To: gripper design team
Subject: kick-off, magnetic bin-picking gripper for a collaborative robot

Customers with small robot arms want to take loose steel parts and cut sheets out of bins. Their present grippers jam between parts or lose oily ones. We need an electric magnetic gripper for this work, about 200 a year.

Performance
- Breakaway pull of 553 N on 6 mm steel plate. This gives 11.3 kg payload at a safety factor of five.
- Resist 177 N sideways at the contact faces.
- Keep hold of a carried part if power fails.
- Lift a single 1 mm sheet off a stack.
- When off, let go of a 100 g part.
- Go from off to full hold within 0.4 s; one pick every ten seconds.

Size and mass
- At most 1.5 kg and 250 mm from the contact faces to the furthest corner.
- The lowest 70 mm must pass a 45 × 55 mm opening between parts.
- The arm must be able to lean in over the bin's rim while the gripper points straight down. Users must be able to choose which of the gripper's four sides the arm leans over.

Interfaces
- Robot flange ISO 9409-1-50-4-M6.
- Eight-pin M8 socket on the wrist: 24 V ±5 %, 1 A at most; RS-485 on pins 1 and 2, supply on 5 and 7, ground on 6 and 8. Modbus protocol. There is no compressed air at the arm.
- The robot must be told whether a part is held. A person beside the cell must see the gripper's state.

Environment
- Indoors, with oily parts, chips and sharp edges that knock against the gripper's end and sides. Users replace worn contact pieces themselves with hand tools.

Production
- A small machining shop makes the metal parts, and one fitter assembles at a bench. No dies or moulds will be made for this product.

## Design

**What has to hold the part**

The payload weighs 11.3 × 9.81 = 111 N, and five times that is 554 N, so payload and pull are one requirement. Suction is out: at 60 kPa it needs 554 / 0.06 = 9,200 mm², a cup of 108 mm, and there is no air. An electromagnet fits, but drops its part when power fails. I use permanent magnets and spend power only on switching them.

Two diametrically magnetised N42 discs lie one above the other in a steel housing with two thick poles. With unlike poles stacked, the flux closes inside. Half a turn of the upper disc sends it down through the work, and angles between give part strength. The fixed disc is 29.9 × 11.3 mm. The turning one is 29.2 × 13.7 mm, taller because it loses flux to its drive hole and its 0.4 mm running gap. They are bought as pairs matched within 2 %.

I estimate 0.8 mWb from the pair. If a quarter leaks, 0.6 mWb reaches two pole faces of 30.9 × 14 mm, or 433 mm² each. That is 1.39 T, and B²A/2μ₀ over both faces gives 662 N. Faces 17 mm long would give 1.14 T and 545 N, 8 N short of the target. Of the spare 109 N, the grit on the faces may take about 60 N. The rest is for dirt and wear that lift the poles further off the work, so nothing else may waste flux.

The housing is S235 steel, 31 mm wide round a 30 mm bore. The 0.5 mm webs that join the poles saturate: 2 × 0.5 × 32 mm at 2 T shorts 0.06 mWb, 8 % of the flux. Webs of 1 mm would short twice that. The housing is milled, with the bore last because it leaves the webs so thin.

**A nose that takes knocks**

The contact pieces wear, so they are separate S235 shoes, nickel plated and ground on the pole face, each on two M3 screws. Half of 662 N on two screws is 166 N of shear each, or 33 MPa on an M3's 5 mm². The pull acts 2 mm inside the seat, which adds about 80 N of tension. Hard grit, plated onto the ground pole faces and standing out 0.05 mm at most, is there to bite through oil. Between and beside the shoes, 304 stainless armor keeps chips and edges away from the housing. It touches both poles, so mild steel there would short them. The side walls end 0.3 mm behind the pole faces and the floor at least 0.1 mm, so only the poles touch the work. The nose is 39 × 46 mm over the armor.

**Turning the magnet**

I estimate the highest switching torque at 0.6 Nm, still to be measured. A gearmotor beside the magnet would make the nose at least 31 + 26 = 57 mm wide, over the 55 mm allowed, so it stands upright above the magnet in a neck of 35 × 46 mm. It is a bought 22 mm brushless motor with a 26 mm, 44:1 planetary gearbox. At 37 mNm/A and 75 % efficiency it gives 0.85 Nm at 0.7 A and 1.6 Nm at the driver's 1.3 A limit. At 672°/s, 0.6 Nm takes 7 W at the shaft and 9.4 W into the gearbox, well within the 24 W supply. The 1.6 Nm peak is for low speed only, since at full speed it would need 25 W.

A 303 stainless insert carries the turning magnet and runs in a 6800 ball bearing. Shoulders and snap rings hold it both ways, so the bearing, not the gearbox, takes the magnets' push and pull. The gearbox shaft's 5 mm square slides into the insert with 1.1 mm clear at tip and shoulder.

A brake would hold the magnet on without power, but at full strength there is a simpler way. The steel poles set a dead centre at 180°, and I put the on stop at 188°. Past dead centre the field itself presses the stop arm onto its pin. The arm meets the pin 7.55 mm from the axis, so 1.6 Nm puts 212 N on it. The stops also serve for homing, which the incremental encoder needs after each power-up.

**Body and lean**

The body is one piece of 6061, turned from bar and milled from both ends. A side load of 177 N at the tip bends the neck by 14.2 Nm at the start of the flare, 80 mm up. The hollow section has a modulus of about 4,800 mm³, so the stress is 3 MPa. The 1.95 mm side walls are ample.

For the lean, a straight mount keeps the wrist upright over the rim. A right-angle mount lays the arm flat across it, and as a mitred elbow moves the wrist centre at least the head's 40 mm radius off the axis. At 45° the wrist centre lies only 14 mm off the axis and 195 mm above the tip. The adapter is two 80 mm cylinders mitred together in milled 6061, with a throat that leaves two 10 mm plates and gives access to two of its M6 screws. The other two go in through its underside. Four dowel holes and eight M4 threads let the body sit in 90° steps.

Four M4 screws join the body to the adapter. At 1 Nm each clamps with about 1,250 N. Less a pull of 662 N, 4,340 N acting 18.2 mm from the screw pads' edge resists 79 Nm; the side load brings 177 × 0.161 = 28.5 Nm.

**Electronics and lead**

The control board lies across the head, 3 mm above the encoder. Two narrow boards reach down the neck, each with a field sensor over one pole, where leakage drops when steel covers the poles. A blue and a green lamp show through the shoulder. The 5 mm cable ends in an M8 plug with 0.3 m outside the head. Its channel is open at the top, so it is laid in with both plugs fitted, and a clamp squeezes its jacket by 0.8 mm. No lead crosses a moving joint. A foam gasket seals the lid.

**Assembly and service**

The fitter keys and bonds the fixed magnet into the housing, then lowers the rotor in the off position, where the magnets rest by themselves. The drive follows, held by four long screws. The body slides over this unit, and two M4 screws and two spring pins lock it through the neck. Board, leads, cable and lid go in from the top, then floor, shoes and side walls on the nose. The adapter is screwed to the robot first and the body is lifted to it. Worn shoes and armor come off with hexagon keys.

**Check against the brief**

- Pull 553 N, payload 11.3 kg: to be tested. My working gives 662 N with the shoes' 14 mm feet. Feet of 17 mm would give 545 N, and I estimate that a 0.1 mm lift would cost them some 80 N. Shorter feet lose more to such a lift: 80 × 662 / 545 × 17 / 14 = 118 N, which leaves 544 N, under the target. The grit alone may lift them 0.05 mm, which leaves about 600 N, so the pull must be tested with the grit on, and with a 0.1 mm lift too. Finer grit or stronger magnets must first win back the missing 9 N. My working also leaves out the 6 mm plate: straight across, 0.6 mWb in 30.9 × 6 mm would be 3.2 T, and steel saturates near 2 T. A field calculation must show how far the flux spreads and what pull that leaves. The part's centre must also lie near the axis: about 60 mm off it, the full payload peels away, as 111 × (61 + 15.4) = 553 × 15.4 Nmm. For a factor of five, the manual limits the pick program to the full payload only on the axis and less beside it, such as 3.8 kg at 30 mm: 5 × 37 × (30 + 15.4) = 8,400 Nmm, under 8,500.
- Side load 177 N: the neck and the head's screws carry it, but the adapter's lower plate, only 3 mm thick over its pocket, has still to be worked out. Grip needs friction of 177 / 553 = 0.32, which oily parts may not give; to be tested. Oiled steel gives about 0.15, or 83 N, so the pole faces have hard grit plated on, to bite through the oil; its grip and the pull it leaves must be tested.
- Hold without power: missed at part strength, to be tested at full strength. At full strength the field keeps the magnet on its stop, but with only an estimated 0.016 Nm on thick plate. At part strength a power cut drops the part, so the firmware reports a part as held only with the arm on its on stop. That does not save a sheet on its way off the stack: this miss stays open until the motor has a brake, which the model lacks.
- Single 1 mm sheet: to be tested. The gripper lifts the sheet clear of the stack, then goes to full strength before it carries the sheet away.
- Release of 100 g: to be tested. I expect under 0.6 N left, against its weight of 1 N. Feet of 17 mm would leave under 0.5 N, and 0.5 × 17 / 14 = 0.6 N.
- Switching in 0.4 s: 188 / 672 = 0.28 s plus starting and stopping; to be tested.
- A pick every ten seconds: the motor runs about 0.6 s in ten, below its rated torque. Life is to be tested.
- Mass 1.5 kg: met on paper, as the parts' volumes and the bought parts' masses add up to about 1.4 kg. The first gripper must be weighed.
- Length 250 mm: met, 223.5 mm.
- Opening 45 × 55 mm for 70 mm: met, 39 × 46 mm, and the neck stays straight to 80 mm.
- Lean over any of four sides: met. Close to a wall, the rim may stand about 165 mm above the part before the tilted wrist plate meets it. The 80 mm head keeps the nose 17 to 21 mm off that wall, and more where the cable leaves, unless the gripper is tilted.
- Flange and plug: met, with four M6 screws on a 50 mm circle, a 31.5 mm spigot and an eight-pin M8 plug. Supply: to be tested. Switching takes 9.4 W and the 5 V rail up to 3 W, plus losses, of the 22.8 W at 24 V less 5 %. Peak torque at speed would exceed that, so the firmware must cap the current. Modbus: the RS-485 line is wired; the firmware is to be tested.
- Part sensing: fitted; the thresholds are to be tested.
- State visible beside the cell: missed from three sides, met only from the one that both lamps face. Each of the others needs its own blue and green lamp. Their places have to be worked out, as the shoulder's two flats have walls of only 4 mm and lie 16 mm in under the head, and so has the board room for six more plugs.
- Oil and chips: the head's lid and cable entry are sealed, but the joint between neck and magnet housing is not, and there is no ingress rating; to be tested, once that joint has a bead of sealant.
- Shoes and armor replaced with hand tools: met, with 2 and 2.5 mm hexagon keys.
- 200 a year without dies or moulds: met. The made metal parts are milled, turned or laser cut.

**Before release**

The model that follows has no lamps for the other three sides. They hold up its release, because the state must be seen. So do the missing brake, the open sums for pull and adapter, and the tests of pull, side grip and hold without power, because a part could drop.

design.py (build123d, millimetres) builds the pieces and their assembly, and ends with product, the parts list, where each made piece names the folder of its shop programs. Its other words: bodies: what moves as one, the first standing still; joins: how the copies of a body hold; joints: a tree, each at 0 in the pose drawn; flexible: thin and springy; stops: copies that meet at the end of a range; couples: gears, screws, belts and cables; cables: drawn only; order: each copy with the way it comes from, and how far; show: about six seconds of the product at work; stands: false if it is held, hung or bolted down; mounted: what a wall, door or bench holds; hosted: borne by the machine named in part_of; part_of: the larger machine; carries: the load of its use; yearly: how many are made in a year; spec: the ratings, loads, sizes and flows of such a product; drives: what moves each axis; tools: tool points with their payload; unit: two parts of one bought reducer or screw. Part 1 of 2:

FILE: design.py
"""Switchable permanent-magnet gripper for a cobot, size E30, with its bin picking kit.

z is the tool axis, zero at the pole faces. The poles lie at -y (north) and +y (south).
A gearmotor turns the upper of two diametrically magnetised discs: 0 is off, and just over half a turn is fully on.
"""
import math

from build123d import *


# Threads: pitch, clearance hole; heads: diameter (and height), hexagon key
PITCH = {2: 0.4, 2.5: 0.45, 3: 0.5, 4: 0.7, 6: 1}
CLEAR = {2: 2.2, 2.5: 2.7, 3: 3.4, 4: 4.5, 6: 6.6}
CAP_HEAD = {2.5: (4.5, 2), 3: (5.5, 2.5), 4: (7, 3), 6: (10, 5)}
SUNK_HEAD = {3: (6.72, 2), 4: (8.96, 2.5)}
BUTTON_HEAD = {2.5: (4.7, 1.4, 1.5)}
CUT_CLEAR = 2.9  # an M2.5 screw in a laser-cut hole
# Chamfer at every fit, interference of a press fit, drilled room under a reamer
LEAD_IN, PRESS, REAM_ROOM = 0.3, 0.02, 0.6

# Pole shoes and armor
NOSE_W, NOSE_L = 31, 46
SHOE_W, SHOE_H, SHOE_T = 30.9, 17, 5
FOOT_H, TOE_H, HEEL_L, FOOT_L = 5, 3, 13, 14  # the stepped foot
SHOE_SCREW_X, SHOE_SCREW_Z = 12, 13
SHOE_CBORE_D, SHOE_CBORE = 6, 3
ARMOR_T, ARMOR_H, ARMOR_BEVEL = 4, 24.8, 2
ARMOR_SCREW_Y, ARMOR_SCREW_Z, ARMOR_THREAD = 19.5, 3.5, 6
ARMOR_BACK = 0.3  # the walls end behind the pole faces, so that only the poles touch the work
FLOOR_PLAY = 0.1  # keeps the armor floor behind the pole faces
FLOOR_WING_L, FLOOR_STEM_L = NOSE_L - 2 * (HEEL_L + FLOOR_PLAY), NOSE_L - 2 * (FOOT_L + FLOOR_PLAY)
FLOOR_WING_T, FLOOR_T = FOOT_H - TOE_H - FLOOR_PLAY, FOOT_H - 2 * FLOOR_PLAY

# Magnet housing
SEAT_L, SEAT_TOP, COLLAR_CHAMFER = NOSE_L - 2 * SHOE_T, 17.1, 1
BODY_Z = 25.1
HOUSING_TOP, HOUSING_R, TENON_L, WEB_BREAK = 38.1, 4.5, 38, 0.1  # the tenon that enters the neck
BORE_D, MOUTH_W, MOUTH_L, LEDGE_H = 30, 28, 25, 1
SHOE_THREAD = 5
SEAT_DOWEL_D, SEAT_DOWEL_DEPTH, SEAT_DOWEL_Z, SEAT_DOWEL_XS = 3, 3.2, 8, (-12, -7, 12)  # for plain shoes
CROSS_X, CROSS_Z, CROSS_PIN_D, CROSS_PIN_L = 7.5, 33, 3, 8
CROSS_THREAD, CROSS_PIN_DEPTH = 8, 4.3  # the hollow pins end short of the magnet bore
STACK_X, STACK_Y, STACK_THREAD = 12, 14.2, 7
KEY_AT, KEY_D, KEY_L = (0, -15.4), 3, 10  # a pin in the north pole's wall keys the fixed magnet
# One captive dowel clocks the cap and the flange, and with them the stops, to the poles
CLOCK_AT, CLOCK_D, CLOCK_L, CLOCK_DEPTH, CLOCK_HOLE_D = (13.3, 10.9), 2, 10, 4, 2.1

# Two N42 discs give about 0.8 mWb; if a quarter leaks, the 31 x 14 pole faces pull with about 660 N, or 600 N on their grit.
# Magnets and coupling
DISC_D, DISC_T = 29.8, 0.5
FIXED_MAGNET_D, TURNING_MAGNET_D = 29.9, 29.2  # play, tilt and run-out take up to 0.28 of the 0.4 running gap
# The turning disc is taller for its hole and its gap, so that the two cancel: off leaves under 0.6 N.
FIXED_MAGNET_H, TURNING_MAGNET_H, MAGNET_CHAMFER = 11.3, 13.7, 0.5
# The steel poles set dead centre. Past it the field holds the arm on the on stop, with 0.07 Nm on 1 mm sheet.
DEAD_CENTRE, PAST_CENTRE = 180, 8
STROKE, RATIO = DEAD_CENTRE + PAST_CENTRE, 44
WASHER_D, WASHER_BORE, WASHER_T, END_PLAY = 29.6, 14, 0.5, 0.6
HEX_AF, HEX_L, BOND = 8.9, 13, 0.1
INSERT_COLLAR_D, INSERT_COLLAR_H, JOURNAL_L, JOURNAL_BREAK = 12.6, 3, 7.4, 0.15
SQUARE, SQUARE_PLAY, SQUARE_DEPTH, SQUARE_SINK_D = 5, 0.1, 7.5, 6.6
BEARING_BORE, BEARING_D, BEARING_W = 10, 19, 5
# Snap rings SB 19 and SW 10: groove diameter, thickness, radial width
BORE_GROOVE_D, BORE_RING_T, BORE_RING_W = 19.6, 1, 1.75
SHAFT_GROOVE_D, SHAFT_RING_T, SHAFT_RING_W = 9.6, 0.8, 1.3
RING_PLAY, RING_GAP = 0.1, 3
ARM_W, ARM_R, ARM_T = 13, 12, 3
ARM_SEAT_D, ARM_SEAT_AF, ARM_SEAT_R, ARM_BOND = 9.6, 8, 1.6, 0.04
STOP_PIN_D, STOP_PIN_L, STOP_PIN_R = 3, 10, 11

# Bearing cap, motor flange and gearmotor
PLATE_W, PLATE_L = 30.6, 35.6
PILOT_PLAY = 0.04
CAP_T, CAP_PILOT_H, CAP_SPIGOT_H, CAP_HOLE_D = 3, 5, 1, 16.5
FLANGE_T, CHAMBER_D, CHAMBER_H = 12, 26, 6
GEAR_D, GEAR_L, GEAR_PILOT_D, GEAR_PILOT_H, GEAR_PCD = 26, 35, 13, 2, 20
GEAR_SCREW_ANGLES, GEAR_CBORE_D, GEAR_CBORE = (60, 180, 300), 5, 2.7
SHAFT_D, SHAFT_L, SHAFT_SQUARE_L = 6, 13.5, 7.5  # tip and shoulder each stay 1.1 clear of the insert
MOTOR_D, MOTOR_L, MOTOR_SHAFT_D, ENCODER_L = 22, 44, 3, 9

# Field sensor boards
LEG_W, LEG_L, LEG_T, LEG_Y, LEG_GAP, LEG_PLAY = 10, 34, 1, 15.1, 0.3, 0.4
LEG_SCREW_Z, LEG_THREAD, LEG_PAD_Z, LEG_SEAT_R = 50.1, 4.5, 69.4, 1.7

# Body, outside
NECK_W, NECK_R = 35, 2
FLARE_Z, SHOULDER_Z, HEAD_Z, BODY_TOP = 80.1, 110.1, 124.1, 161.1
FLARE_EASE, FLARE_ROWS = 22, 16
SHOULDER_W, HEAD_D, COVE_R, EDGE_R = 48.48, 80, 5, 1
HEAD_SCREW_R, HEAD_SCREW_ANGLES = 35, (22.5, 157.5, 202.5, 337.5)
HEAD_SCREW_Z, HEAD_CBORE_D = 136.1, 7.5
DOWEL_D, DOWEL_L, DOWEL_DEPTH, DOWEL_R, DOWEL_ANGLE = 4, 12, 8, 30, -27.5
LAMP_Z, LAMP_ANGLES, LAMP_D = 119.3, (255.5, 265.5), 4.2
LAMP_HEAD_L, LAMP_L, LAMP_HOLE_D, LAMP_HOLE_L = 2, 6, 3.6, 9  # each lamp's own plug passes its hole

# Body, inside
SOCKET_PLAY, SOCKET_TOP = 0.1, 57.1
BORE_R = 8.5  # corners of the deep neck bore
SUMP_W, SUMP_L, SUMP_Z = 33, 48, 96.1
WELL_W, WELL_L, WELL_R, WELL_Z = 40, 58, 6.5, 104.1
DUCT_W, DUCT_L = 20, 72  # the leads pass the board's ends here
BOARD_Z, COVER_Z = 144.1, 156.8
RECESS_R, LEDGE_W, CORNER_R = 38.5, 2, 3.5
PAD_X, PAD_Y, PAD_R = 22.6, 18.2, 5
COVER_SCREW_R, COVER_SCREW_ANGLES, LOBE_R = 35, (67.5, 112.5, 247.5, 292.5), 3.1
BOARD_SCREW_X, BOARD_SCREW_Y, SMALL_THREAD = 23.5, 23, 6
RELIEF_X, RELIEF_W, RELIEF_L, RELIEF_R, RELIEF_Z = 30.6, 12, 16, 4.5, 128.1

# Cable entry, at the back of the head
CABLE_D, CABLE_Z, CABLE_SLOPE, JACKET_IN, CORE_D, CORE_R = 5, 157.6, 15, 21.5, 1, 1.3
GROMMET_W, GROMMET_WAIST, GROMMET_LIP, GROMMET_X, GROMMET_SLIT = 12, 8, 1.2, -37, 0.1
KEEPER_W, KEEPER_L, KEEPER_R, KEEPER_Z = 4.5, 17, 2.2, 151.1
CLAMP_X, CLAMP_Z, CLAMP_W, CLAMP_L, CLAMP_T, CLAMP_SCREW_Y = -26.8, 157.8, 8, 18, 3, 5.7
TONGUE_W, TONGUE_R, SQUEEZE = 4.8, 0.8, 0.8  # screwed home, the clamp's tongue squeezes the jacket by a sixth

# Cover and control board
COVER_T, GASKET_T, DROP_IN = 1.5, 1.5, 0.3
SPACER_D, SPACER_T, SPACER_HOLE_D = 4, 1, 4.2  # the cover seats on spacers and squeezes the foam by a third
BOARD_T, BOARD_L = 1.6, 54
# Plug series: contact pitch, width over the pitches, socket depth and height
SERIES = {"PH": (2, 1.9, 7.6, 4.8), "SH": (1, 2, 4.3, 2.9), "SUR": (0.8, 1.4, 2.7, 1.8)}
PLUG_OUT, PLUG_GRIP, LEAD_BEND, WIRE_BEND = 2, 0.06, 4.5, 2
# Sockets: series, ways, the mouth's x and y, the way that it faces
SOCKETS = {
    "Supply": ("PH", 6, -3, 1.5, 180),
    "Motor": ("PH", 3, 0, -26, 270),
    "Encoder": ("SH", 8, -3.5, 26, 90),
    "North sensor": ("SH", 4, 8.5, -24.5, 270),
    "South sensor": ("SH", 4, 6.5, 26, 90),
    "Blue lamp": ("SUR", 2, -13.1, -21.5, 270),
    "Green lamp": ("SUR", 2, -7.4, -21.5, 270),
}
WRIST_PLUG_AT, WRIST_PLUG_D, WRIST_PLUG_L = (-30, 62, 5), 10, 22

# Angled adapter; its wrist face is ISO 9409-1-50-4-M6
TILT, MITRE, PLATE_T, THROAT_R, CREASE_R = 45, 20, 10, 15, 3
SPIGOT_D, SPIGOT_H, WRIST_CHAMFER = 31.48, 5, 0.5  # 31.5 g6
WRIST_PCD, WRIST_DOWEL_D, WRIST_DOWEL_L, WRIST_DOWEL_DEPTH, WRIST_SINK_D = 50, 6, 10, 6, 7

# The adapter's underside
WRIST_CBORE_D = 11
POCKET_D, POCKET_H, BOSS_R = 63, 7, 4.5
WEDGE_AT, WEDGE_L, WEDGE_W, WEDGE_R = 16.5, 20, 20, 4.5
ADAPTER_THREAD, ADAPTER_DOWEL_DEPTH, DOWEL_SLIP = 6.5, 5, 0.03


def polar(radius, angle):
    return radius * math.cos(math.radians(angle)), radius * math.sin(math.radians(angle))


def corners(x, y):
    return [(x, y), (-x, y), (-x, -y), (x, -y)]


# The stack along the tool axis
DISC_Z = FOOT_H + LEDGE_H
FIXED_Z = DISC_Z + DISC_T
WASHER_Z = FIXED_Z + FIXED_MAGNET_H
TURNING_Z = WASHER_Z + WASHER_T + END_PLAY
BEARING_Z = TURNING_Z + TURNING_MAGNET_H + INSERT_COLLAR_H
BEARING_TOP = BEARING_Z + BEARING_W
ARM_Z = BEARING_Z + JOURNAL_L
FLANGE_Z = HOUSING_TOP + CAP_T
GEAR_Z = FLANGE_Z + FLANGE_T
MOTOR_Z = GEAR_Z + GEAR_L
ENCODER_Z = MOTOR_Z + MOTOR_L
LEG_Z = HOUSING_TOP + LEG_GAP
BOARD_TOP = BOARD_Z + BOARD_T
LID_Z = COVER_Z + SPACER_T

# Hole patterns and slanted planes
HEAD_R = HEAD_D / 2
STACK_SCREWS = corners(STACK_X, STACK_Y)
GEAR_SCREWS = [polar(GEAR_PCD / 2, a) for a in GEAR_SCREW_ANGLES]
STOP_ANGLE = math.degrees(math.asin((ARM_W + STOP_PIN_D) / 2 / STOP_PIN_R))
STOP_PINS = [polar(STOP_PIN_R, a - 90) for a in (-STOP_ANGLE, STROKE + STOP_ANGLE)]
HEAD_SCREWS = [polar(HEAD_SCREW_R, a) for a in HEAD_SCREW_ANGLES]
INDEX_SCREWS = [polar(HEAD_SCREW_R, HEAD_SCREW_ANGLES[0] + 45 * k) for k in range(8)]
INDEX_DOWELS = [polar(DOWEL_R, DOWEL_ANGLE + 90 * k) for k in range(4)]
BODY_DOWELS = INDEX_DOWELS[::2]
COVER_SCREWS = [polar(COVER_SCREW_R, a) for a in COVER_SCREW_ANGLES]
BOARD_SCREWS = corners(BOARD_SCREW_X, BOARD_SCREW_Y)
CLAMP_SCREWS = [(CLAMP_X, side * CLAMP_SCREW_Y) for side in (-1, 1)]
WRIST_SCREWS = [polar(WRIST_PCD / 2, a) for a in (-45, 45, 135, 225)]
WRIST_DOWELS = [polar(WRIST_PCD / 2, a) for a in (180, 270, 0, 90)]
THROAT_APEX = (MITRE - PLATE_T) / math.tan(math.radians(TILT / 2))
MITRE_PLANE = Plane(Pos(0, 0, MITRE) * Rot(0, TILT / 2, 0))
WRIST = Plane(Pos(0, 0, MITRE) * Rot(0, TILT, 0)).offset(MITRE)
CABLE_WAY = Plane(Pos(-HEAD_R, 0, CABLE_Z) * Rot(0, CABLE_SLOPE - 90, 0))
LAMP_SEATS = [Plane((*polar(HEAD_R, a), LAMP_Z), z_dir=(*polar(1, a), 0)) for a in LAMP_ANGLES]

ABOVE = (Align.CENTER, Align.CENTER, Align.MIN)
BELOW = (Align.CENTER, Align.CENTER, Align.MAX)


def pole_face(side, x, y, z):
    """A plane that looks out of the north (-1) or south (1) side, y from the axis."""
    return Plane((x, side * y, z), x_dir=(-side, 0, 0), z_dir=(0, side, 0))


def at_height(points, z):
    return [Pos(x, y, z) for x, y in points]


def blind(d, depth):
    Cylinder(d / 2, depth, align=BELOW, mode=Mode.SUBTRACT)


def core_depth(d, thread):
    return thread + 2 * PITCH[d]


def tapped(d, thread):
    blind(d, thread)
    blind(d - PITCH[d], core_depth(d, thread))


def reamed(d, depth):
    """A blind dowel hole, with the pilot drill's room under the reamer."""
    blind(d, depth)
    blind(round(d - 0.2, 1), depth + REAM_ROOM)


def sink(d):
    Cone(0, d / 2, d / 2, align=BELOW, mode=Mode.SUBTRACT)


# ---------------------------------------------------------------- adapter

def throat_outline():
    """The hollow behind the wrist plate, seen along y."""
    mouth, rise = THROAT_APEX - HEAD_D, HEAD_D * math.tan(math.radians(TILT))
    with BuildSketch() as throat:
        Polygon((THROAT_APEX, PLATE_T), (mouth, PLATE_T + rise), (mouth, PLATE_T), align=None)
        fillet(throat.vertices().sort_by(Axis.X)[-1], THROAT_R)
    return throat.sketch


def pocket_outline():
    with BuildSketch() as pocket:
        Circle(POCKET_D / 2)
        with Locations(*INDEX_DOWELS):
            Circle(BOSS_R, mode=Mode.SUBTRACT)
        offset(amount=-CORNER_R)
        offset(amount=CORNER_R)
    return pocket.sketch


def adapter_elbow():
    """Two cylinders of the head's diameter, mitred, less the throat."""
    with BuildPart() as elbow:
        Cylinder(HEAD_R, 2 * MITRE, align=ABOVE, rotation=(0, 0, 180))
        split(bisect_by=MITRE_PLANE, keep=Keep.BOTTOM)
        with BuildPart(WRIST):
            Cylinder(HEAD_R, 2 * MITRE, align=BELOW, rotation=(0, 0, 180))
            split(bisect_by=MITRE_PLANE, keep=Keep.TOP)
        extrude(Plane.XZ * throat_outline(), HEAD_D, both=True, mode=Mode.SUBTRACT)
    return elbow.part


def make_adapter():
    with BuildPart() as adapter:
        add(adapter_elbow())
        crease = [e for e in adapter.edges() if all(abs(MITRE_PLANE.to_local_coords(e @ t).Z) < 0.01 for t in (0, 0.3, 1))]
        fillet(crease, CREASE_R)
        throat = [f for f in adapter.faces().filter_by(GeomType.PLANE) if f.center().X < -1]
        throat += [f for f in adapter.faces().filter_by(GeomType.CYLINDER) if abs(f.radius - THROAT_R) < 0.01]
        fillet([e for f in throat for e in f.edges() if e.geom_type != GeomType.LINE], EDGE_R)
        chamfer(adapter.faces().filter_by(WRIST).sort_by(SortBy.AREA)[-1].edges(), WRIST_CHAMFER)
        chamfer(adapter.faces().filter_by(Plane.XY).sort_by(Axis.Z)[0].edges(), LEAD_IN)
        with BuildPart(WRIST) as spigot:
            Cylinder(SPIGOT_D / 2, SPIGOT_H, align=ABOVE)
            chamfer(spigot.faces().sort_by(Axis.Z)[-1].edges(), WRIST_CHAMFER)
        extrude(pocket_outline(), POCKET_H, dir=(0, 0, 1), mode=Mode.SUBTRACT)
        with BuildSketch(WRIST.offset(-PLATE_T)):
            with Locations((WEDGE_AT, 0)):
                RectangleRounded(WEDGE_L, WEDGE_W, WEDGE_R)
            with Locations(*WRIST_SCREWS[:2]):
                Circle(WRIST_CBORE_D / 2)
        extrude(amount=-(MITRE + POCKET_H), mode=Mode.SUBTRACT)
        with Locations(WRIST):
            with Locations(*WRIST_SCREWS):
                blind(CLEAR[6], PLATE_T)
            with Locations(*WRIST_DOWELS):
                reamed(WRIST_DOWEL_D, WRIST_DOWEL_DEPTH)
                sink(WRIST_SINK_D)
        # Eight threads and four dowel holes index the body in 90 degree steps
        with Locations(*[place * Rot(180, 0, 0) for place in at_height(INDEX_SCREWS, 0)]):
            tapped(4, ADAPTER_THREAD)
        with Locations(*[place * Rot(180, 0, 0) for place in at_height(INDEX_DOWELS, 0)]):
            reamed(DOWEL_D + DOWEL_SLIP, ADAPTER_DOWEL_DEPTH)
            sink(DOWEL_D + 2 * LEAD_IN)
    return adapter.part


# ---------------------------------------------------------------- body

def flare_section(share):
    """The flare's outline: the neck's rectangle at share 0, the shoulder's flatted circle at 1."""
    def mix(neck, shoulder):
        return neck + (shoulder - neck) * share

    x, crown = mix(NECK_W, SHOULDER_W) / 2, mix(NOSE_L, HEAD_D) / 2
    y = mix(NOSE_L, math.sqrt(HEAD_D**2 - SHOULDER_W**2)) / 2
    with BuildSketch() as outline:
        if share:
            with BuildLine():
                for side in (1, -1):
                    Line((side * x, -side * y), (side * x, side * y))
                    ThreePointArc((side * x, side * y), (0, side * crown), (-side * x, side * y))
            make_face()
        else:
            Rectangle(NECK_W, NOSE_L)
        fillet(outline.vertices(), mix(NECK_R, EDGE_R))
    return outline.sketch


def flare_row(t):
    """Height and share on the S-curve that leaves the neck and meets the shoulder upright; t runs from 0 to 1."""
    rise = SHOULDER_Z - FLARE_Z
    z = 3 * t * (1 - t) ** 2 * FLARE_EASE + 3 * t**2 * (1 - t) * (rise - FLARE_EASE) + t**3 * rise
    return FLARE_Z + z, t**2 * (3 - 2 * t)


def body_head():
    """The round head, with a cove cut under it on each side for the long screws."""
    with BuildPart() as head:
        with Locations((0, 0, SHOULDER_Z)):
            Cylinder(HEAD_R, BODY_TOP - SHOULDER_Z, align=ABOVE)
        with BuildSketch(Plane.XZ) as tee:
            with Locations((0, HEAD_Z)):
                Rectangle(HEAD_D + 0.05, HEAD_D, align=(Align.CENTER, Align.MIN))
                Rectangle(SHOULDER_W, HEAD_D)
            fillet(tee.vertices().group_by(Axis.Y)[1], COVE_R)
        extrude(amount=HEAD_D, both=True, mode=Mode.INTERSECT)
        barrel = [f for f in head.faces().filter_by(GeomType.CYLINDER) if abs(f.radius - HEAD_R) < 0.01]
        fillet([e for f in barrel for e in f.edges() if SHOULDER_Z + 1 < e.center().Z < HEAD_Z + COVE_R], EDGE_R)
    return head.part


def head_outline(inset, lobes=False):
    """The head's opening between its two screw pads, inset from the cover recess; lobes carry the cover screws."""
    spare = max(inset - LEDGE_W, 0)
    with BuildSketch() as outline:
        Circle(RECESS_R - inset)
        with Locations((PAD_X + HEAD_R, 0), (-PAD_X - HEAD_R, 0)):
            RectangleRounded(HEAD_D + 2 * inset, 2 * (PAD_Y + inset), PAD_R + inset, mode=Mode.SUBTRACT)
        if lobes:
            with Locations(*[Rot(0, 0, a) * Pos(COVER_SCREW_R, 0) for a in COVER_SCREW_ANGLES]):
                Circle(LOBE_R + spare, mode=Mode.SUBTRACT)
        offset(amount=spare - CORNER_R)
        offset(amount=CORNER_R - spare)
    return outline.sketch


def well_outline():
    with BuildSketch() as outline:
        RectangleRounded(WELL_W, WELL_L, WELL_R)
        RectangleRounded(DUCT_W, DUCT_L, WELL_R)
    return outline.sketch


def slab(width, length, radius, x=0):
    with BuildSketch() as outline:
        with Locations((x, 0)):
            RectangleRounded(width, length, radius)
    return outline.sketch


def top_pockets():
    """The body's pockets that open upward: outline and floor."""
    return {
        "cover recess": (head_outline(0), COVER_Z),
        "board room": (head_outline(LEDGE_W, lobes=True), BOARD_Z),
        "well": (well_outline(), WELL_Z),
        "sump": (slab(SUMP_W, SUMP_L, BORE_R), SUMP_Z),
        "relief": (slab(RELIEF_W, RELIEF_L, RELIEF_R, RELIEF_X), RELIEF_Z),
        "clamp pocket": (slab(CLAMP_W + 2 * DROP_IN + KEEPER_R, CLAMP_L + 2 * DROP_IN, KEEPER_R, CLAMP_X + KEEPER_R / 2), CLAMP_Z),
        "grommet keeper": (slab(KEEPER_W, KEEPER_L, KEEPER_R, GROMMET_X + KEEPER_W / 2), KEEPER_Z),
    }


def neck_pockets():
    """The body's pockets that open downward: outline and ceiling."""
    width = NOSE_W + SOCKET_PLAY
    return {"socket": (slab(width, TENON_L + SOCKET_PLAY, HOUSING_R), SOCKET_TOP),
            "neck bore": (slab(width, SEAT_L + SOCKET_PLAY, BORE_R), SUMP_Z)}


def u_outline(width):
    """A U round the cable, open at the body's top."""
    with BuildSketch() as outline:
        Rectangle(width, BODY_TOP - CABLE_Z, align=(Align.CENTER, Align.MIN))
        with BuildLine():
            ThreePointArc((-width / 2, 0), (0, -width / 2), (width / 2, 0))
            Line((width / 2, 0), (-width / 2, 0))
        make_face()
    return outline.sketch


def cable_height(x):
    """The cable's axis dips from the grommet until it is under the cover."""
    return CABLE_Z - (x + HEAD_R) * math.tan(math.radians(CABLE_SLOPE))


def make_body():
    rows = [flare_row(k / FLARE_ROWS) for k in range(FLARE_ROWS + 1)]
    sections = [Plane.XY.offset(z) * flare_section(share) for z, share in rows]
    with BuildPart() as body:
        add(body_head())
        loft(sections)
        extrude(sections[0], FLARE_Z - BODY_Z, dir=(0, 0, -1))
        for outline, floor in top_pockets().values():
            extrude(Plane.XY.offset(floor) * outline, BODY_TOP - floor, dir=(0, 0, 1), mode=Mode.SUBTRACT)
        for outline, ceiling in neck_pockets().values():
            extrude(Plane.XY.offset(BODY_Z) * outline, ceiling - BODY_Z, mode=Mode.SUBTRACT)
        chamfer(body.faces().sort_by(Axis.Z)[0].edges(), LEAD_IN)
        slot = Plane((GROMMET_X + 1, 0, CABLE_Z), x_dir=(0, 1, 0), z_dir=(1, 0, 0))
        extrude(slot * u_outline(GROMMET_WAIST), GROMMET_WAIST, dir=(-1, 0, 0), mode=Mode.SUBTRACT)
        # The channel is open at the top, so the cable is laid in with both its plugs on
        with Locations(CABLE_WAY):
            blind(CABLE_D, PAD_X)
            Box(PAD_X, CABLE_D, PAD_X, align=(Align.MIN, Align.CENTER, Align.MAX), mode=Mode.SUBTRACT)
        with Locations(*at_height(HEAD_SCREWS, BODY_TOP)):
            blind(CLEAR[4], BODY_TOP - HEAD_SCREW_Z)
        with Locations(*at_height(HEAD_SCREWS, HEAD_SCREW_Z)):
            blind(HEAD_CBORE_D, HEAD_SCREW_Z - HEAD_Z + COVE_R)
        with Locations(*at_height(BODY_DOWELS, BODY_TOP)):
            reamed(DOWEL_D - PRESS, DOWEL_DEPTH)
            sink(DOWEL_D + 2 * LEAD_IN)
        with Locations(*at_height(COVER_SCREWS, COVER_Z), *at_height(CLAMP_SCREWS, CLAMP_Z), *at_height(BOARD_SCREWS, BOARD_Z)):
            tapped(2.5, SMALL_THREAD)
        with Locations(*LAMP_SEATS):
            blind(LAMP_D + BOND, LAMP_HEAD_L)
            blind(LAMP_HOLE_D, LAMP_HOLE_L)
        for side in (-1, 1):
            with Locations(pole_face(side, side * CROSS_X, NOSE_L / 2, CROSS_Z)):
                blind(CLEAR[4], SHOE_T)
                sink(SUNK_HEAD[4][0])
            with Locations(pole_face(side, -side * CROSS_X, NOSE_L / 2, CROSS_Z)):
                blind(CROSS_PIN_D, SHOE_T)
                sink(CROSS_PIN_D + 2 * LEAD_IN)
    return body.part


def make_cover():
    with BuildPart() as cover:
        extrude(head_outline(DROP_IN), COVER_T, dir=(0, 0, 1))
        with Locations(*COVER_SCREWS):
            Hole(CUT_CLEAR / 2)
    return cover.part


def make_gasket():
    with BuildPart() as gasket:
        extrude(head_outline(DROP_IN), GASKET_T, dir=(0, 0, 1))
        extrude(head_outline(LEDGE_W + DROP_IN, lobes=True), GASKET_T, dir=(0, 0, 1), mode=Mode.SUBTRACT)
        with Locations(*COVER_SCREWS):
            Hole(SPACER_HOLE_D / 2)
    return gasket.part


def tongue_outline():
    """Seen along y: the sole slopes with the cable, and the tail carries the gasket across the channel."""
    front, back, tail, ledge = -CLAMP_W / 2, CLAMP_W / 2, LEDGE_W - PAD_X - CLAMP_X, COVER_Z - CLAMP_Z
    over_axis = (CABLE_D / 2 - SQUEEZE) / math.cos(math.radians(CABLE_SLOPE))
    sole = [(x, cable_height(CLAMP_X + x) + over_axis - CLAMP_Z) for x in (front, tail)]
    with BuildSketch() as outline:
        Polygon(*sole, (tail, ledge), (back, ledge), (back, 0), (front, 0), align=None)
        fillet([outline.vertices().sort_by_distance((*end, 0))[0] for end in sole], TONGUE_R)
    return outline.sketch


def make_cable_clamp():
    """A bridge over the cable's channel, with a tongue that goes down into it."""
    with BuildPart() as clamp:
        with BuildSketch():
            RectangleRounded(CLAMP_W, CLAMP_L, KEEPER_R)
            with Locations((0, -CLAMP_SCREW_Y), (0, CLAMP_SCREW_Y)):
                Circle(CLEAR[2.5] / 2, mode=Mode.SUBTRACT)
        extrude(amount=CLAMP_T)
        extrude(Plane.XZ * tongue_outline(), TONGUE_W / 2, both=True)
    return clamp.part


def make_control_board():
    with BuildPart() as board:
        with BuildSketch():
            add(head_outline(LEDGE_W + DROP_IN, lobes=True))
            Rectangle(HEAD_D, BOARD_L, mode=Mode.INTERSECT)
            with Locations(*BOARD_SCREWS):
                Circle(CLEAR[2.5] / 2, mode=Mode.SUBTRACT)
        extrude(amount=BOARD_T)
    return board.part


def make_sensor_board():
    with BuildPart() as board:
        with BuildSketch():
            RectangleRounded(LEG_W, LEG_L, 1, align=(Align.CENTER, Align.MIN))
            with Locations((0, LEG_SCREW_Z - LEG_Z)):
                Circle(CLEAR[2] / 2, mode=Mode.SUBTRACT)
        extrude(amount=LEG_T)
    return board.part


# ---------------------------------------------------------------- nose

def collar_outline():
    with BuildSketch() as outline:
        Rectangle(NOSE_W, NOSE_L)
        chamfer(outline.vertices(), COLLAR_CHAMFER)
    return outline.sketch


def mouth_outline():
    """The opening under the bore; it leaves a narrow ledge at the webs and a wider one at the poles."""
    with BuildSketch() as outline:
        SlotOverall(MOUTH_W, MOUTH_L)
    return outline.sketch


def make_magnet_housing():
    """Two thick poles joined by 0.5 mm webs, which saturate. Its heights count from the pole faces."""
    with BuildPart() as housing:
        with Locations((0, 0, FOOT_H)):
            Box(NOSE_W, SEAT_L, SEAT_TOP - FOOT_H, align=ABOVE)
        extrude(Plane.XY.offset(SEAT_TOP) * collar_outline(), BODY_Z - SEAT_TOP)
        extrude(Plane.XY.offset(BODY_Z) * slab(NOSE_W, TENON_L, HOUSING_R), HOUSING_TOP - BODY_Z)
        chamfer(housing.faces().sort_by(Axis.Z)[-1].edges(), WEB_BREAK)
        with Locations((0, 0, HOUSING_TOP)):
            blind(BORE_D, HOUSING_TOP - DISC_Z)
        extrude(mouth_outline(), DISC_Z, dir=(0, 0, 1), mode=Mode.SUBTRACT)
        with Locations(Pos(*KEY_AT, FOOT_H) * Rot(180, 0, 0)):
            reamed(KEY_D - PRESS, KEY_L)
            sink(KEY_D + 2 * LEAD_IN)
        with Locations((*CLOCK_AT, HOUSING_TOP)):
            reamed(CLOCK_D + DOWEL_SLIP, CLOCK_DEPTH)
            sink(CLOCK_D + 2 * LEAD_IN)
        with Locations(*at_height(STACK_SCREWS, HOUSING_TOP)):
            tapped(2.5, STACK_THREAD)
        for side in (-1, 1):
            with Locations(*[pole_face(side, x, SEAT_L / 2, SHOE_SCREW_Z) for x in (-SHOE_SCREW_X, SHOE_SCREW_X)]):
                tapped(3, SHOE_THREAD)
            with Locations(*[pole_face(side, x, SEAT_L / 2, SEAT_DOWEL_Z) for x in SEAT_DOWEL_XS]):
                blind(SEAT_DOWEL_D, SEAT_DOWEL_DEPTH)
            with Locations(pole_face(side, side * CROSS_X, TENON_L / 2, CROSS_Z)):
                blind(4, CROSS_THREAD)
            with Locations(pole_face(side, -side * CROSS_X, TENON_L / 2, CROSS_Z)):
                blind(CROSS_PIN_D, CROSS_PIN_DEPTH)
    return housing.part


def make_pole_shoe():
    """Its outer face lies at y = 0, and its stepped foot points to +y."""
    with BuildPart() as shoe:
        with BuildSketch(Plane.YZ):
            Polygon((0, 0), (FOOT_L, 0), (FOOT_L, TOE_H), (HEEL_L, TOE_H), (HEEL_L, FOOT_H),
                    (SHOE_T, FOOT_H), (SHOE_T, SHOE_H), (0, SHOE_H), align=None)
        extrude(amount=SHOE_W / 2, both=True)
        for side in (-1, 1):
            with Locations(pole_face(-1, side * SHOE_SCREW_X, 0, SHOE_SCREW_Z)):
                blind(CLEAR[3], SHOE_T)
                blind(SHOE_CBORE_D, SHOE_CBORE)
            with Locations(Plane((side * SHOE_W / 2, NOSE_L / 2 - ARMOR_SCREW_Y, ARMOR_SCREW_Z), z_dir=(side, 0, 0))):
                tapped(3, ARMOR_THREAD)
    return shoe.part


def make_armor_wall():
    """Lies flat, outer face up, with the pole faces at y = 0. It touches both poles, so it is austenitic."""
    with BuildPart() as wall:
        with Locations((0, ARMOR_BACK)):
            Box(NOSE_L, ARMOR_H - ARMOR_BACK, ARMOR_T, align=(Align.CENTER, Align.MIN, Align.MIN))
        chamfer(wall.edges().filter_by(Axis.X).group_by(Axis.Z)[-1].sort_by(Axis.Y)[-1], ARMOR_BEVEL)
        with Locations(*[(side * ARMOR_SCREW_Y, ARMOR_SCREW_Z, ARMOR_T) for side in (-1, 1)]):
            blind(CLEAR[3], ARMOR_T)
            sink(SUNK_HEAD[3][0])
    return wall.part


def make_armor_floor():
    """A T whose wings lie in the shoes' steps; its top lies at z = 0."""
    with BuildPart() as floor:
        Box(SHOE_W, FLOOR_WING_L, FLOOR_WING_T, align=BELOW)
        Box(SHOE_W, FLOOR_STEM_L, FLOOR_T, align=BELOW)
    return floor.part


# ---------------------------------------------------------------- magnet drive

def make_closing_disc():
    with BuildPart() as disc:
        Cylinder(DISC_D / 2, DISC_T, align=ABOVE)
        with Locations(KEY_AT):
            Hole((KEY_D + DROP_IN) / 2)
    return disc.part


def ring(outside, bore, height):
    with BuildPart() as part:
        Cylinder(outside / 2, height, align=ABOVE)
        Hole(bore / 2)
    return part.part


def make_thrust_washer():
    """The bearing carries the magnets' pull and push; the washer only keeps them from ever striking each other."""
    return ring(WASHER_D, WASHER_BORE, WASHER_T)


def hexagon(across_flats):
    with BuildSketch() as outline:
        RegularPolygon(across_flats / 2, 6, major_radius=False)
    return outline.sketch


def keyed_hexagon(across_flats):
    """The corner at +y is cut back as far as the flats, so the magnet goes on one way only."""
    with BuildSketch() as outline:
        RegularPolygon(across_flats / 2, 6, major_radius=False, rotation=90)
        split(bisect_by=Plane.XZ.offset(-across_flats / 2))
    return outline.sketch


def arm_seat(play=0):
    """Three flats and a round side at -y, so the stop arm goes on one way only."""
    with BuildSketch() as outline:
        Circle((ARM_SEAT_D + play) / 2)
        with Locations((0, (ARM_SEAT_AF + play) / 2)):
            Rectangle(ARM_SEAT_AF + play, ARM_W, align=(Align.CENTER, Align.MAX), mode=Mode.INTERSECT)
        fillet(outline.vertices(), ARM_SEAT_R + play / 2)
    return outline.sketch


def make_hex_insert():
    """It carries both magnet and stop arm, so the square may enter any way round. The shoulder under the bearing lies at z = 0."""
    groove = ring(INSERT_COLLAR_D, SHAFT_GROOVE_D, SHAFT_RING_T + RING_PLAY)
    top = Plane.XY.offset(JOURNAL_L + ARM_T)
    with BuildPart() as insert:
        Cylinder(BEARING_BORE / 2, JOURNAL_L, align=ABOVE)  # k5 for bearing 6800
        chamfer(insert.faces().sort_by(Axis.Z)[-1].edges(), JOURNAL_BREAK)
        extrude(Plane.XY.offset(JOURNAL_L) * arm_seat(), ARM_T, dir=(0, 0, 1))
        chamfer(insert.faces().sort_by(Axis.Z)[-1].edges(), LEAD_IN)
        Cylinder(INSERT_COLLAR_D / 2, INSERT_COLLAR_H, align=BELOW)
        extrude(Plane.XY.offset(-INSERT_COLLAR_H) * keyed_hexagon(HEX_AF), HEX_L, dir=(0, 0, -1))
        chamfer(insert.faces().sort_by(Axis.Z)[0].edges(), LEAD_IN)
        with Locations((0, 0, BEARING_W)):
            add(groove, mode=Mode.SUBTRACT)
        Hole(SQUARE / 2)
        with Locations(top):
            sink(SQUARE_SINK_D)
        with BuildSketch(top):
            Rectangle(SQUARE + SQUARE_PLAY, SQUARE + SQUARE_PLAY)
        extrude(amount=-SQUARE_DEPTH, mode=Mode.SUBTRACT)
    return insert.part


def make_stop_arm():
    with BuildPart() as arm:
        with BuildSketch():
            Rectangle(ARM_W, 2 * ARM_R, align=(Align.CENTER, Align.MAX))
            Circle(ARM_R, mode=Mode.INTERSECT)
            Circle(ARM_W / 2)
            add(arm_seat(ARM_BOND), mode=Mode.SUBTRACT)
        extrude(amount=ARM_T)
    return arm.part


def plate_outline():
    """Cap and flange follow the housing's top, with a seat over each pole for a sensor board."""
    with BuildSketch() as outline:
        RectangleRounded(PLATE_W, PLATE_L, HOUSING_R)
        with Locations((0, -LEG_Y - LEG_W / 2), (0, LEG_Y + LEG_W / 2)):
            RectangleRounded(LEG_W + LEG_PLAY + 2 * LEG_SEAT_R, LEG_W, LEG_SEAT_R, mode=Mode.SUBTRACT)
    return outline.sketch


def make_bearing_cap():
    """Its pilot centres it in the magnet bore, and its spigot centres the motor flange."""
    with BuildPart() as cap:
        extrude(plate_outline(), CAP_T, dir=(0, 0, 1))
        Cylinder((BORE_D - PILOT_PLAY) / 2, CAP_PILOT_H, align=BELOW)
        Cylinder((CHAMBER_D - PILOT_PLAY) / 2, CAP_T + CAP_SPIGOT_H, align=ABOVE)
        chamfer(cap.faces().sort_by(Axis.Z)[-1].edges(), LEAD_IN)
        with Locations((0, 0, BEARING_TOP - HOUSING_TOP)):
            blind(BEARING_D, CAP_PILOT_H + CAP_T)  # K7 for bearing 6800
        with Locations((0, 0, BEARING_Z - HOUSING_TOP)):
            blind(BORE_GROOVE_D, BORE_RING_T + RING_PLAY)
        Hole(CAP_HOLE_D / 2)
        chamfer(cap.faces().sort_by(Axis.Z)[0].edges(), LEAD_IN)
        with Locations(*STACK_SCREWS):
            Hole(CLEAR[2.5] / 2)
        with Locations((*CLOCK_AT, CAP_T)):
            blind(CLOCK_HOLE_D, CAP_T)
            sink(CLOCK_D + 2 * LEAD_IN)
    return cap.part


def make_motor_flange():
    with BuildPart() as flange:
        extrude(plate_outline(), FLANGE_T, dir=(0, 0, 1))
        Hole(GEAR_PILOT_D / 2)
        with Locations(Rot(180, 0, 0)):
            blind(CHAMBER_D, CHAMBER_H)
        ends = flange.faces().filter_by(Plane.XY).sort_by(Axis.Z)
        chamfer([e for face in (ends[0], ends[-1]) for e in face.inner_wires()[0].edges()], LEAD_IN)
        with Locations(*STACK_SCREWS, *GEAR_SCREWS):
            Hole(CLEAR[2.5] / 2)
        with Locations(*at_height(GEAR_SCREWS, CHAMBER_H + GEAR_CBORE)):
            blind(GEAR_CBORE_D, GEAR_CBORE)
        with Locations(*STOP_PINS):
            Hole((STOP_PIN_D - PRESS) / 2)
        with Locations(Pos(*CLOCK_AT) * Rot(180, 0, 0)):
            blind(CLOCK_HOLE_D, CLOCK_DEPTH)
            sink(CLOCK_D + 2 * LEAD_IN)
        with Locations(*[pole_face(side, 0, LEG_Y, LEG_SCREW_Z - FLANGE_Z) for side in (-1, 1)]):
            tapped(2, LEG_THREAD)
    return flange.part


# ---------------------------------------------------------------- bought parts

def magnet_disc(d, height):
    with BuildPart() as disc:
        Cylinder(d / 2, height, align=ABOVE)
        chamfer(disc.edges().filter_by(GeomType.CIRCLE), MAGNET_CHAMFER)
    return disc.part


def make_fixed_magnet():
    """The groove lies at its north pole; the fitting ram holds it by this groove until the key pin has it."""
    with BuildPart() as magnet:
        add(magnet_disc(FIXED_MAGNET_D, FIXED_MAGNET_H))
        with Locations(KEY_AT):
            Hole((KEY_D + BOND) / 2)
    return magnet.part


def make_turning_magnet():
    """The hexagon's cut corner points to its north pole."""
    with BuildPart() as magnet:
        add(magnet_disc(TURNING_MAGNET_D, TURNING_MAGNET_H))
        extrude(keyed_hexagon(HEX_AF + BOND), TURNING_MAGNET_H, dir=(0, 0, 1), mode=Mode.SUBTRACT)
    return magnet.part


def make_snap_ring(outside, width, thickness):
    with BuildPart() as snap_ring:
        Cylinder(outside / 2, thickness, align=ABOVE)
        Hole(outside / 2 - width)
        Box(outside, RING_GAP, thickness, align=(Align.MIN, Align.CENTER, Align.MIN), mode=Mode.SUBTRACT)
    return snap_ring.part


def make_gearbox_case():
    with BuildPart() as case:
        Cylinder(GEAR_D / 2, GEAR_L, align=ABOVE)
        Cylinder((GEAR_PILOT_D - PILOT_PLAY) / 2, GEAR_PILOT_H, align=BELOW)
        chamfer(case.faces().sort_by(Axis.Z)[-1].edges(), 1)
        Hole(SHAFT_D / 2 + 0.03)
        with Locations((0, 0, GEAR_L - 2)):
            blind(22, 23)
        with Locations(*at_height(GEAR_SCREWS, SMALL_THREAD)):
            blind(2.5, SMALL_THREAD)
    return case.part


def make_gearbox_output():
    """The planet carriers and the shaft with its square end."""
    with BuildPart() as output:
        Cylinder(SHAFT_D / 2, SHAFT_L, align=BELOW)
        Box(SQUARE, SQUARE, SHAFT_L, align=BELOW, mode=Mode.INTERSECT)
        chamfer(output.faces().sort_by(Axis.Z)[0].edges(), LEAD_IN)
        Cylinder(SHAFT_D / 2, SHAFT_L - SHAFT_SQUARE_L, align=BELOW)
        Cylinder(SHAFT_D / 2, 11, align=ABOVE)
        with Locations((0, 0, 10.1)):
            Cylinder(10.5, 17, align=ABOVE)
    return output.part


def make_motor_stator():
    with BuildPart() as stator:
        Cylinder(MOTOR_D / 2, MOTOR_L, align=ABOVE)
        Hole(MOTOR_SHAFT_D / 2 + 0.03)
        with Locations((0, 0, MOTOR_L - 5)):
            blind(12, MOTOR_L - 10)
    return stator.part


def make_motor_rotor():
    """Rotor, shaft, sun pinion and the encoder's magnet."""
    with BuildPart() as rotor:
        with Locations((0, 0, -7.5)):
            Cylinder(MOTOR_SHAFT_D / 2, MOTOR_L + 10, align=ABOVE)
            Cylinder(2.8, 5, align=ABOVE)
        with Locations((0, 0, MOTOR_L / 2)):
            Cylinder(5.6, MOTOR_L - 10.2)
        with Locations((0, 0, MOTOR_L + 1.5)):
            Cylinder(3, 2.5, align=ABOVE)
    return rotor.part


def make_encoder():
    with BuildPart() as encoder:
        Cylinder(MOTOR_D / 2, ENCODER_L, align=ABOVE)
        chamfer(encoder.faces().sort_by(Axis.Z)[-1].edges(), 0.5)
        Cylinder(9, 5, align=ABOVE, mode=Mode.SUBTRACT)
    return encoder.part


def make_grommet():
    """U grommet, slit at the top to go over the cable; its outer lip follows the head. The origin lies on the tool axis."""
    wall = Plane((GROMMET_X, 0, 0), x_dir=(0, 1, 0), z_dir=(1, 0, 0))
    with BuildPart() as grommet:
        extrude(wall * u_outline(GROMMET_W), GROMMET_WAIST, dir=(-1, 0, 0))
        Cylinder(HEAD_R, 2 * GROMMET_W, mode=Mode.SUBTRACT)
        extrude(wall * u_outline(GROMMET_WAIST), GROMMET_WAIST, dir=(-1, 0, 0))
        Cylinder(HEAD_R + GROMMET_LIP, 2 * GROMMET_W, mode=Mode.INTERSECT)
        lip = grommet.faces().sort_by(Axis.X)[0]
        fillet(lip.edges().sort_by(Axis.Z)[:-1], EDGE_R)
        extrude(wall * u_outline(GROMMET_W), KEEPER_W - DROP_IN, dir=(1, 0, 0))
        with Locations(Pos(0, 0, -CABLE_Z) * CABLE_WAY.location):
            Cylinder(CABLE_D / 2, 2 * GROMMET_W, mode=Mode.SUBTRACT)
            Box(GROMMET_W, GROMMET_SLIT, 2 * GROMMET_W, align=(Align.MIN, Align.CENTER, Align.CENTER), mode=Mode.SUBTRACT)
    return grommet.part


def make_lamp():
    with BuildPart() as lamp:
        Cylinder(LAMP_D / 2, LAMP_HEAD_L, align=BELOW)
        fillet(lamp.faces().sort_by(Axis.Z)[-1].edges(), 0.8)
        with Locations((0, 0, -LAMP_HEAD_L)):
            Cylinder((LAMP_HOLE_D - BOND) / 2, LAMP_L - LAMP_HEAD_L, align=BELOW)
    return lamp.part


def plug_nose(series, ways, mode, grip=0):
    """What enters the socket, with its key rib; the mouth lies at x = 0 and faces +x."""
    pitch, over, depth, height = SERIES[series]
    with Locations((0, 0, height / 2)):
        Box(0.65 * depth, ways * pitch + over - 1.2 + grip, height - 1.2, align=(Align.MAX, Align.CENTER, Align.CENTER), mode=mode)
        Box(0.65 * depth, pitch, height / 2, align=(Align.MAX, Align.CENTER, Align.MIN), mode=mode)


def make_socket(series, ways):
    pitch, over, depth, height = SERIES[series]
    with BuildPart() as socket:
        Box(depth, ways * pitch + over, height, align=(Align.MAX, Align.CENTER, Align.MIN))
        plug_nose(series, ways, Mode.SUBTRACT)
    return socket.part


def make_plug(series, ways):
    pitch, over, _, height = SERIES[series]
    with BuildPart() as plug:
        with Locations((0, 0, height / 2)):
            Box(PLUG_OUT, ways * pitch + over, height - 0.4, align=(Align.MIN, Align.CENTER, Align.CENTER))
        plug_nose(series, ways, Mode.ADD, PLUG_GRIP)
    return plug.part


def make_wrist_plug():
    """Right-angle female M8, 8-pin, A-coded, IEC 61076-2-104; the cable enters at the origin from +y."""
    with BuildPart() as plug:
        with Locations(Plane.XZ):
            Cone(3.3, 4.4, WRIST_PLUG_L, align=ABOVE)
        with Locations(Plane((0, -WRIST_PLUG_L, 0), z_dir=(1, 0, 0))):
            Cylinder(4.7, 12)
            Cylinder(3.5, 8, align=ABOVE)
            with Locations((0, 0, 14)):
                Cylinder(WRIST_PLUG_D / 2, 7, align=BELOW)
                blind(8, 5)
                Cylinder(2.7, 5, align=BELOW)
                blind(0.6, 4)
                with PolarLocations(1.7, 7):
                    blind(0.6, 4)
    return plug.part


def make_cap_screw(d, length):
    head, key = CAP_HEAD[d]
    with BuildPart() as screw:
        Cylinder(head / 2, d, align=ABOVE)
        Cylinder(d / 2, length, align=BELOW)
        ends = screw.faces().sort_by(Axis.Z)
        chamfer(ends[0].edges() + ends[-1].edges(), d / 10)
        extrude(Plane.XY.offset(d) * hexagon(key), -0.55 * d, mode=Mode.SUBTRACT)
    return screw.part


def make_sunk_screw(d, length):
    head, key = SUNK_HEAD[d]
    with BuildPart() as screw:
        Cone(d / 2, head / 2, (head - d) / 2, align=BELOW)
        Cylinder(d / 2, length, align=BELOW)
        chamfer(screw.faces().sort_by(Axis.Z)[0].edges(), d / 10)
        extrude(hexagon(key), -0.45 * d, mode=Mode.SUBTRACT)
    return screw.part


def make_button_screw(d, length):
    head, height, key = BUTTON_HEAD[d]
    with BuildPart() as screw:
        Cylinder(head / 2, height, align=ABOVE)
        fillet(screw.faces().sort_by(Axis.Z)[-1].edges(), 0.8 * height)
        Cylinder(d / 2, length, align=BELOW)
        chamfer(screw.faces().sort_by(Axis.Z)[0].edges(), d / 10)
        extrude(Plane.XY.offset(height) * hexagon(key), -0.4 * d, mode=Mode.SUBTRACT)
    return screw.part


def make_pan_screw(d, length):
    with BuildPart() as screw:
        Cylinder(d, 0.8 * d, align=ABOVE)
        fillet(screw.faces().sort_by(Axis.Z)[-1].edges(), 0.45 * d)
        Cylinder(d / 2, length, align=BELOW)
        chamfer(screw.faces().sort_by(Axis.Z)[0].edges(), d / 10)
        with Locations(Pos(0, 0, 0.8 * d), Pos(0, 0, 0.8 * d) * Rot(0, 0, 90)):
            Box(d, d / 4, d / 2, align=BELOW, mode=Mode.SUBTRACT)
    return screw.part


def make_dowel(d, length):
    with BuildPart() as pin:
        Cylinder(d / 2, length, align=ABOVE)
        chamfer(pin.edges().filter_by(GeomType.CIRCLE), d / 10)
    return pin.part


def make_spring_pin():
    with BuildPart() as pin:
        Cylinder(CROSS_PIN_D / 2, CROSS_PIN_L, align=BELOW)
        chamfer(pin.edges().filter_by(GeomType.CIRCLE), LEAD_IN)
        Hole(0.9)
        Box(CROSS_PIN_D, 0.2, CROSS_PIN_L, align=(Align.MIN, Align.CENTER, Align.MAX), mode=Mode.SUBTRACT)
    return pin.part


def socket_place(name):
    _, _, x, y, angle = SOCKETS[name]
    return Location((x, y, BOARD_TOP), (0, 0, angle))

if __name__ == "__main__":
    SIDES = (-1, 1)
    wrist = Pos(0, 0, BODY_TOP) * WRIST.location
    shoe, armor_wall, sensor_board = make_pole_shoe(), make_armor_wall(), make_sensor_board()
    shoe_screw, armor_screw, cross_screw = make_cap_screw(3, 6), make_sunk_screw(3, 8), make_sunk_screw(4, 8)
    stack_screw, gear_screw = make_cap_screw(2.5, 20), make_cap_screw(2.5, 8)
    head_screw, wrist_screw = make_cap_screw(4, 30), make_cap_screw(6, 16)
    board_screw, sensor_screw, spring_pin = make_pan_screw(2.5, 6), make_pan_screw(2, 4), make_spring_pin()
    cover_screw, clamp_screw, spacer = make_button_screw(2.5, 6), make_button_screw(2.5, 8), ring(SPACER_D, CLEAR[2.5], SPACER_T)
    stop_pin, body_dowel = make_dowel(STOP_PIN_D, STOP_PIN_L), make_dowel(DOWEL_D, DOWEL_L)
    sockets = {name: socket_place(name) * make_socket(*row[:2]) for name, row in SOCKETS.items()}
    plugs = {name: socket_place(name) * make_plug(*row[:2]) for name, row in SOCKETS.items()}
    armor_faces = [Plane((side * NOSE_W / 2, 0, 0), x_dir=(0, side, 0), z_dir=(side, 0, 0)).location for side in SIDES]

    assembly = Compound(children=[
        Location((0, 0, 0)) * make_body(),  # Body-1
        Location((0, 0, BODY_TOP)) * make_adapter(),  # Adapter-1
        *[wrist * place * Rot(180, 0, 0) * wrist_screw for place in at_height(WRIST_SCREWS, -PLATE_T)],  # Wrist screw
        wrist * Location((*WRIST_DOWELS[0], -WRIST_DOWEL_DEPTH)) * make_dowel(WRIST_DOWEL_D, WRIST_DOWEL_L),  # Wrist dowel-1
        *[place * Rot(180, 0, 0) * head_screw for place in at_height(HEAD_SCREWS, HEAD_SCREW_Z)],  # Head screw
        *[place * body_dowel for place in at_height(BODY_DOWELS, BODY_TOP - DOWEL_DEPTH)],  # Body dowel
        Location((0, 0, 0)) * make_magnet_housing(),  # Magnet housing-1
        *[pole_face(s, s * CROSS_X, NOSE_L / 2, CROSS_Z).location * cross_screw for s in SIDES],  # Neck screw
        *[pole_face(s, -s * CROSS_X, NOSE_L / 2, CROSS_Z).location * spring_pin for s in SIDES],  # Neck pin
        *[Location((0, s * NOSE_L / 2, 0), (0, 0, 90 + 90 * s)) * shoe for s in SIDES],  # Pole shoe
        *[pole_face(s, k * SHOE_SCREW_X, NOSE_L / 2 - SHOE_CBORE, SHOE_SCREW_Z).location * shoe_screw
          for s in SIDES for k in SIDES],  # Shoe screw
        Location((0, 0, FOOT_H)) * make_armor_floor(),  # Armor floor-1
        *[face * armor_wall for face in armor_faces],  # Armor wall
        *[face * Pos(s * ARMOR_SCREW_Y, ARMOR_SCREW_Z, ARMOR_T) * armor_screw for face in armor_faces for s in SIDES],  # Armor screw
        Location((*KEY_AT, FOOT_H)) * make_dowel(KEY_D, KEY_L),  # Key pin-1
        Location((0, 0, DISC_Z)) * make_closing_disc(),  # Closing disc-1
        Location((0, 0, FIXED_Z)) * make_fixed_magnet(),  # Fixed magnet-1
        Location((0, 0, WASHER_Z)) * make_thrust_washer(),  # Thrust washer-1
        Location((0, 0, TURNING_Z)) * make_turning_magnet(),  # Turning magnet-1
        Location((0, 0, BEARING_Z)) * make_hex_insert(),  # Hex insert-1
        Location((0, 0, BEARING_Z)) * ring(12.9, BEARING_BORE, BEARING_W),  # Bearing inner ring-1
        Location((0, 0, BEARING_Z)) * ring(BEARING_D, 13, BEARING_W),  # Bearing outer ring-1
        Location((0, 0, BEARING_Z - BORE_RING_T)) * make_snap_ring(BORE_GROOVE_D, BORE_RING_W, BORE_RING_T),  # Bore snap ring-1
        Location((0, 0, BEARING_TOP)) * make_snap_ring(SHAFT_GROOVE_D + 2 * SHAFT_RING_W, SHAFT_RING_W, SHAFT_RING_T),  # Shaft snap ring-1
        Location((0, 0, HOUSING_TOP)) * make_bearing_cap(),  # Bearing cap-1
        Location((0, 0, ARM_Z)) * make_stop_arm(),  # Stop arm-1
        Location((*CLOCK_AT, HOUSING_TOP - CLOCK_DEPTH)) * make_dowel(CLOCK_D, CLOCK_L),  # Flange dowel-1
        Location((0, 0, FLANGE_Z)) * make_motor_flange(),  # Motor flange-1
        *[place * stop_pin for place in at_height(STOP_PINS, ARM_Z)],  # Stop pin
        *[place * stack_screw for place in at_height(STACK_SCREWS, GEAR_Z)],  # Flange screw
        *[place * Rot(180, 0, 0) * gear_screw for place in at_height(GEAR_SCREWS, FLANGE_Z + CHAMBER_H + GEAR_CBORE)],  # Gearbox screw
        Location((0, 0, GEAR_Z)) * make_gearbox_case(),  # Gearbox case-1
        Location((0, 0, GEAR_Z)) * make_gearbox_output(),  # Gearbox output-1
        Location((0, 0, MOTOR_Z)) * make_motor_stator(),  # Motor stator-1
        Location((0, 0, MOTOR_Z)) * make_motor_rotor(),  # Motor rotor-1
        Location((0, 0, ENCODER_Z)) * make_encoder(),  # Encoder-1
        *[pole_face(s, 0, LEG_Y, LEG_Z).location * sensor_board for s in SIDES],  # Sensor board
        *[pole_face(s, 0, LEG_Y + LEG_T, LEG_SCREW_Z).location * sensor_screw for s in SIDES],  # Sensor screw
        Location((0, 0, BOARD_Z)) * make_control_board(),  # Control board-1
        *[place * board_screw for place in at_height(BOARD_SCREWS, BOARD_TOP)],  # Board screw
        sockets["Supply"],  # Supply socket-1
        sockets["Motor"],  # Motor socket-1
        sockets["Encoder"],  # Encoder socket-1
        sockets["North sensor"],  # Sensor socket-1
        sockets["South sensor"],  # Sensor socket-2
        sockets["Blue lamp"],  # Lamp socket-1
        sockets["Green lamp"],  # Lamp socket-2
        plugs["Supply"],  # Supply plug-1
        plugs["Motor"],  # Motor plug-1
        plugs["Encoder"],  # Encoder plug-1
        plugs["North sensor"],  # Sensor plug-1
        plugs["South sensor"],  # Sensor plug-2
        plugs["Blue lamp"],  # Lamp plug-1
        plugs["Green lamp"],  # Lamp plug-2
        LAMP_SEATS[0].location * make_lamp(),  # Blue LED-1
        LAMP_SEATS[1].location * make_lamp(),  # Green LED-1
        Location((0, 0, CABLE_Z)) * make_grommet(),  # Grommet-1
        Location((CLAMP_X, 0, CLAMP_Z)) * make_cable_clamp(),  # Cable clamp-1
        *[place * clamp_screw for place in at_height(CLAMP_SCREWS, CLAMP_Z + CLAMP_T)],  # Clamp screw
        Location((0, 0, COVER_Z)) * make_gasket(),  # Gasket-1
        *[place * spacer for place in at_height(COVER_SCREWS, COVER_Z)],  # Cover spacer
        Location((0, 0, LID_Z)) * make_cover(),  # Cover-1
        *[place * cover_screw for place in at_height(COVER_SCREWS, LID_Z + COVER_T)],  # Cover screw
        Location(WRIST_PLUG_AT) * make_wrist_plug(),  # Wrist plug-1
    ])


def copies(piece, count):
    return [f"{piece}-{k + 1}" for k in range(count)]


def put(what, way, travel):
    return {"put": [what] if isinstance(what, str) else what, "from": list(way), "travel": travel}


def lead(d, finish, *points):
    return {"d": d, "finish": finish, "through": [["frame", list(at), list(way)] for at, way in points]}


def into_plug(name, shift=0):
    """A lead's last two points: up the duct past the board's end, then over into its plug."""
    series, _, x, y, _ = SOCKETS[name]
    side, z = math.copysign(1, y), BOARD_TOP + SERIES[series][3] / 2
    back = y + side * PLUG_OUT
    return ((x + shift, back + side * LEAD_BEND, z - LEAD_BEND), UP), ((x + shift, back, z), (0, -side, 0))


def lamp_wire(seat, name, finish, side):
    """From one leg of a lamp through the wall, up past the board's end and over it to its contact in the plug."""
    series, _, x, y, _ = SOCKETS[name]
    pitch, _, _, height = SERIES[series]
    leg, z, gap = side * pitch / 2, BOARD_TOP + height / 2, -(BOARD_L + WELL_L) / 4
    back, inward = seat.offset(-LAMP_L).origin + Vector(leg, 0, 0), -seat.z_dir
    clear = back + inward * (LAMP_HOLE_L - LAMP_L)
    return lead(0.4, finish, (back, inward), (clear, inward), (clear + (inward + UP) * LEAD_BEND, UP),
                ((x + leg, gap, BOARD_Z - LEAD_BEND), UP), ((x + leg, gap, z - WIRE_BEND), UP),
                ((x + leg, gap + WIRE_BEND, z), SOUTH), ((x + leg, y - PLUG_OUT, z), SOUTH))


def supply_core(contact, finish, angle):
    """From its place in the jacket's end to its own contact in the supply plug."""
    series, ways = SOCKETS["Supply"][:2]
    pitch, _, _, height = SERIES[series]
    start = CABLE_WAY.from_local_coords((*polar(CORE_R, angle), -JACKET_IN))
    end = (socket_place("Supply") * Pos(PLUG_OUT, (contact - (ways + 1) / 2) * pitch, height / 2)).position
    return lead(CORE_D, finish, (start, -CABLE_WAY.z_dir), (end, (1, 0, 0)))


UP, DOWN, NORTH, SOUTH = (0, 0, 1), (0, 0, -1), (0, -1, 0), (0, 1, 0)
GEARMOTOR = "brushless motor 22 mm 24 V 15 W with planetary gearbox 26 mm 44:1, square shaft and incremental encoder"
GEARMOTOR_PARTS = ["Gearbox case-1", "Gearbox output-1", "Motor stator-1", "Motor rotor-1", "Encoder-1"]
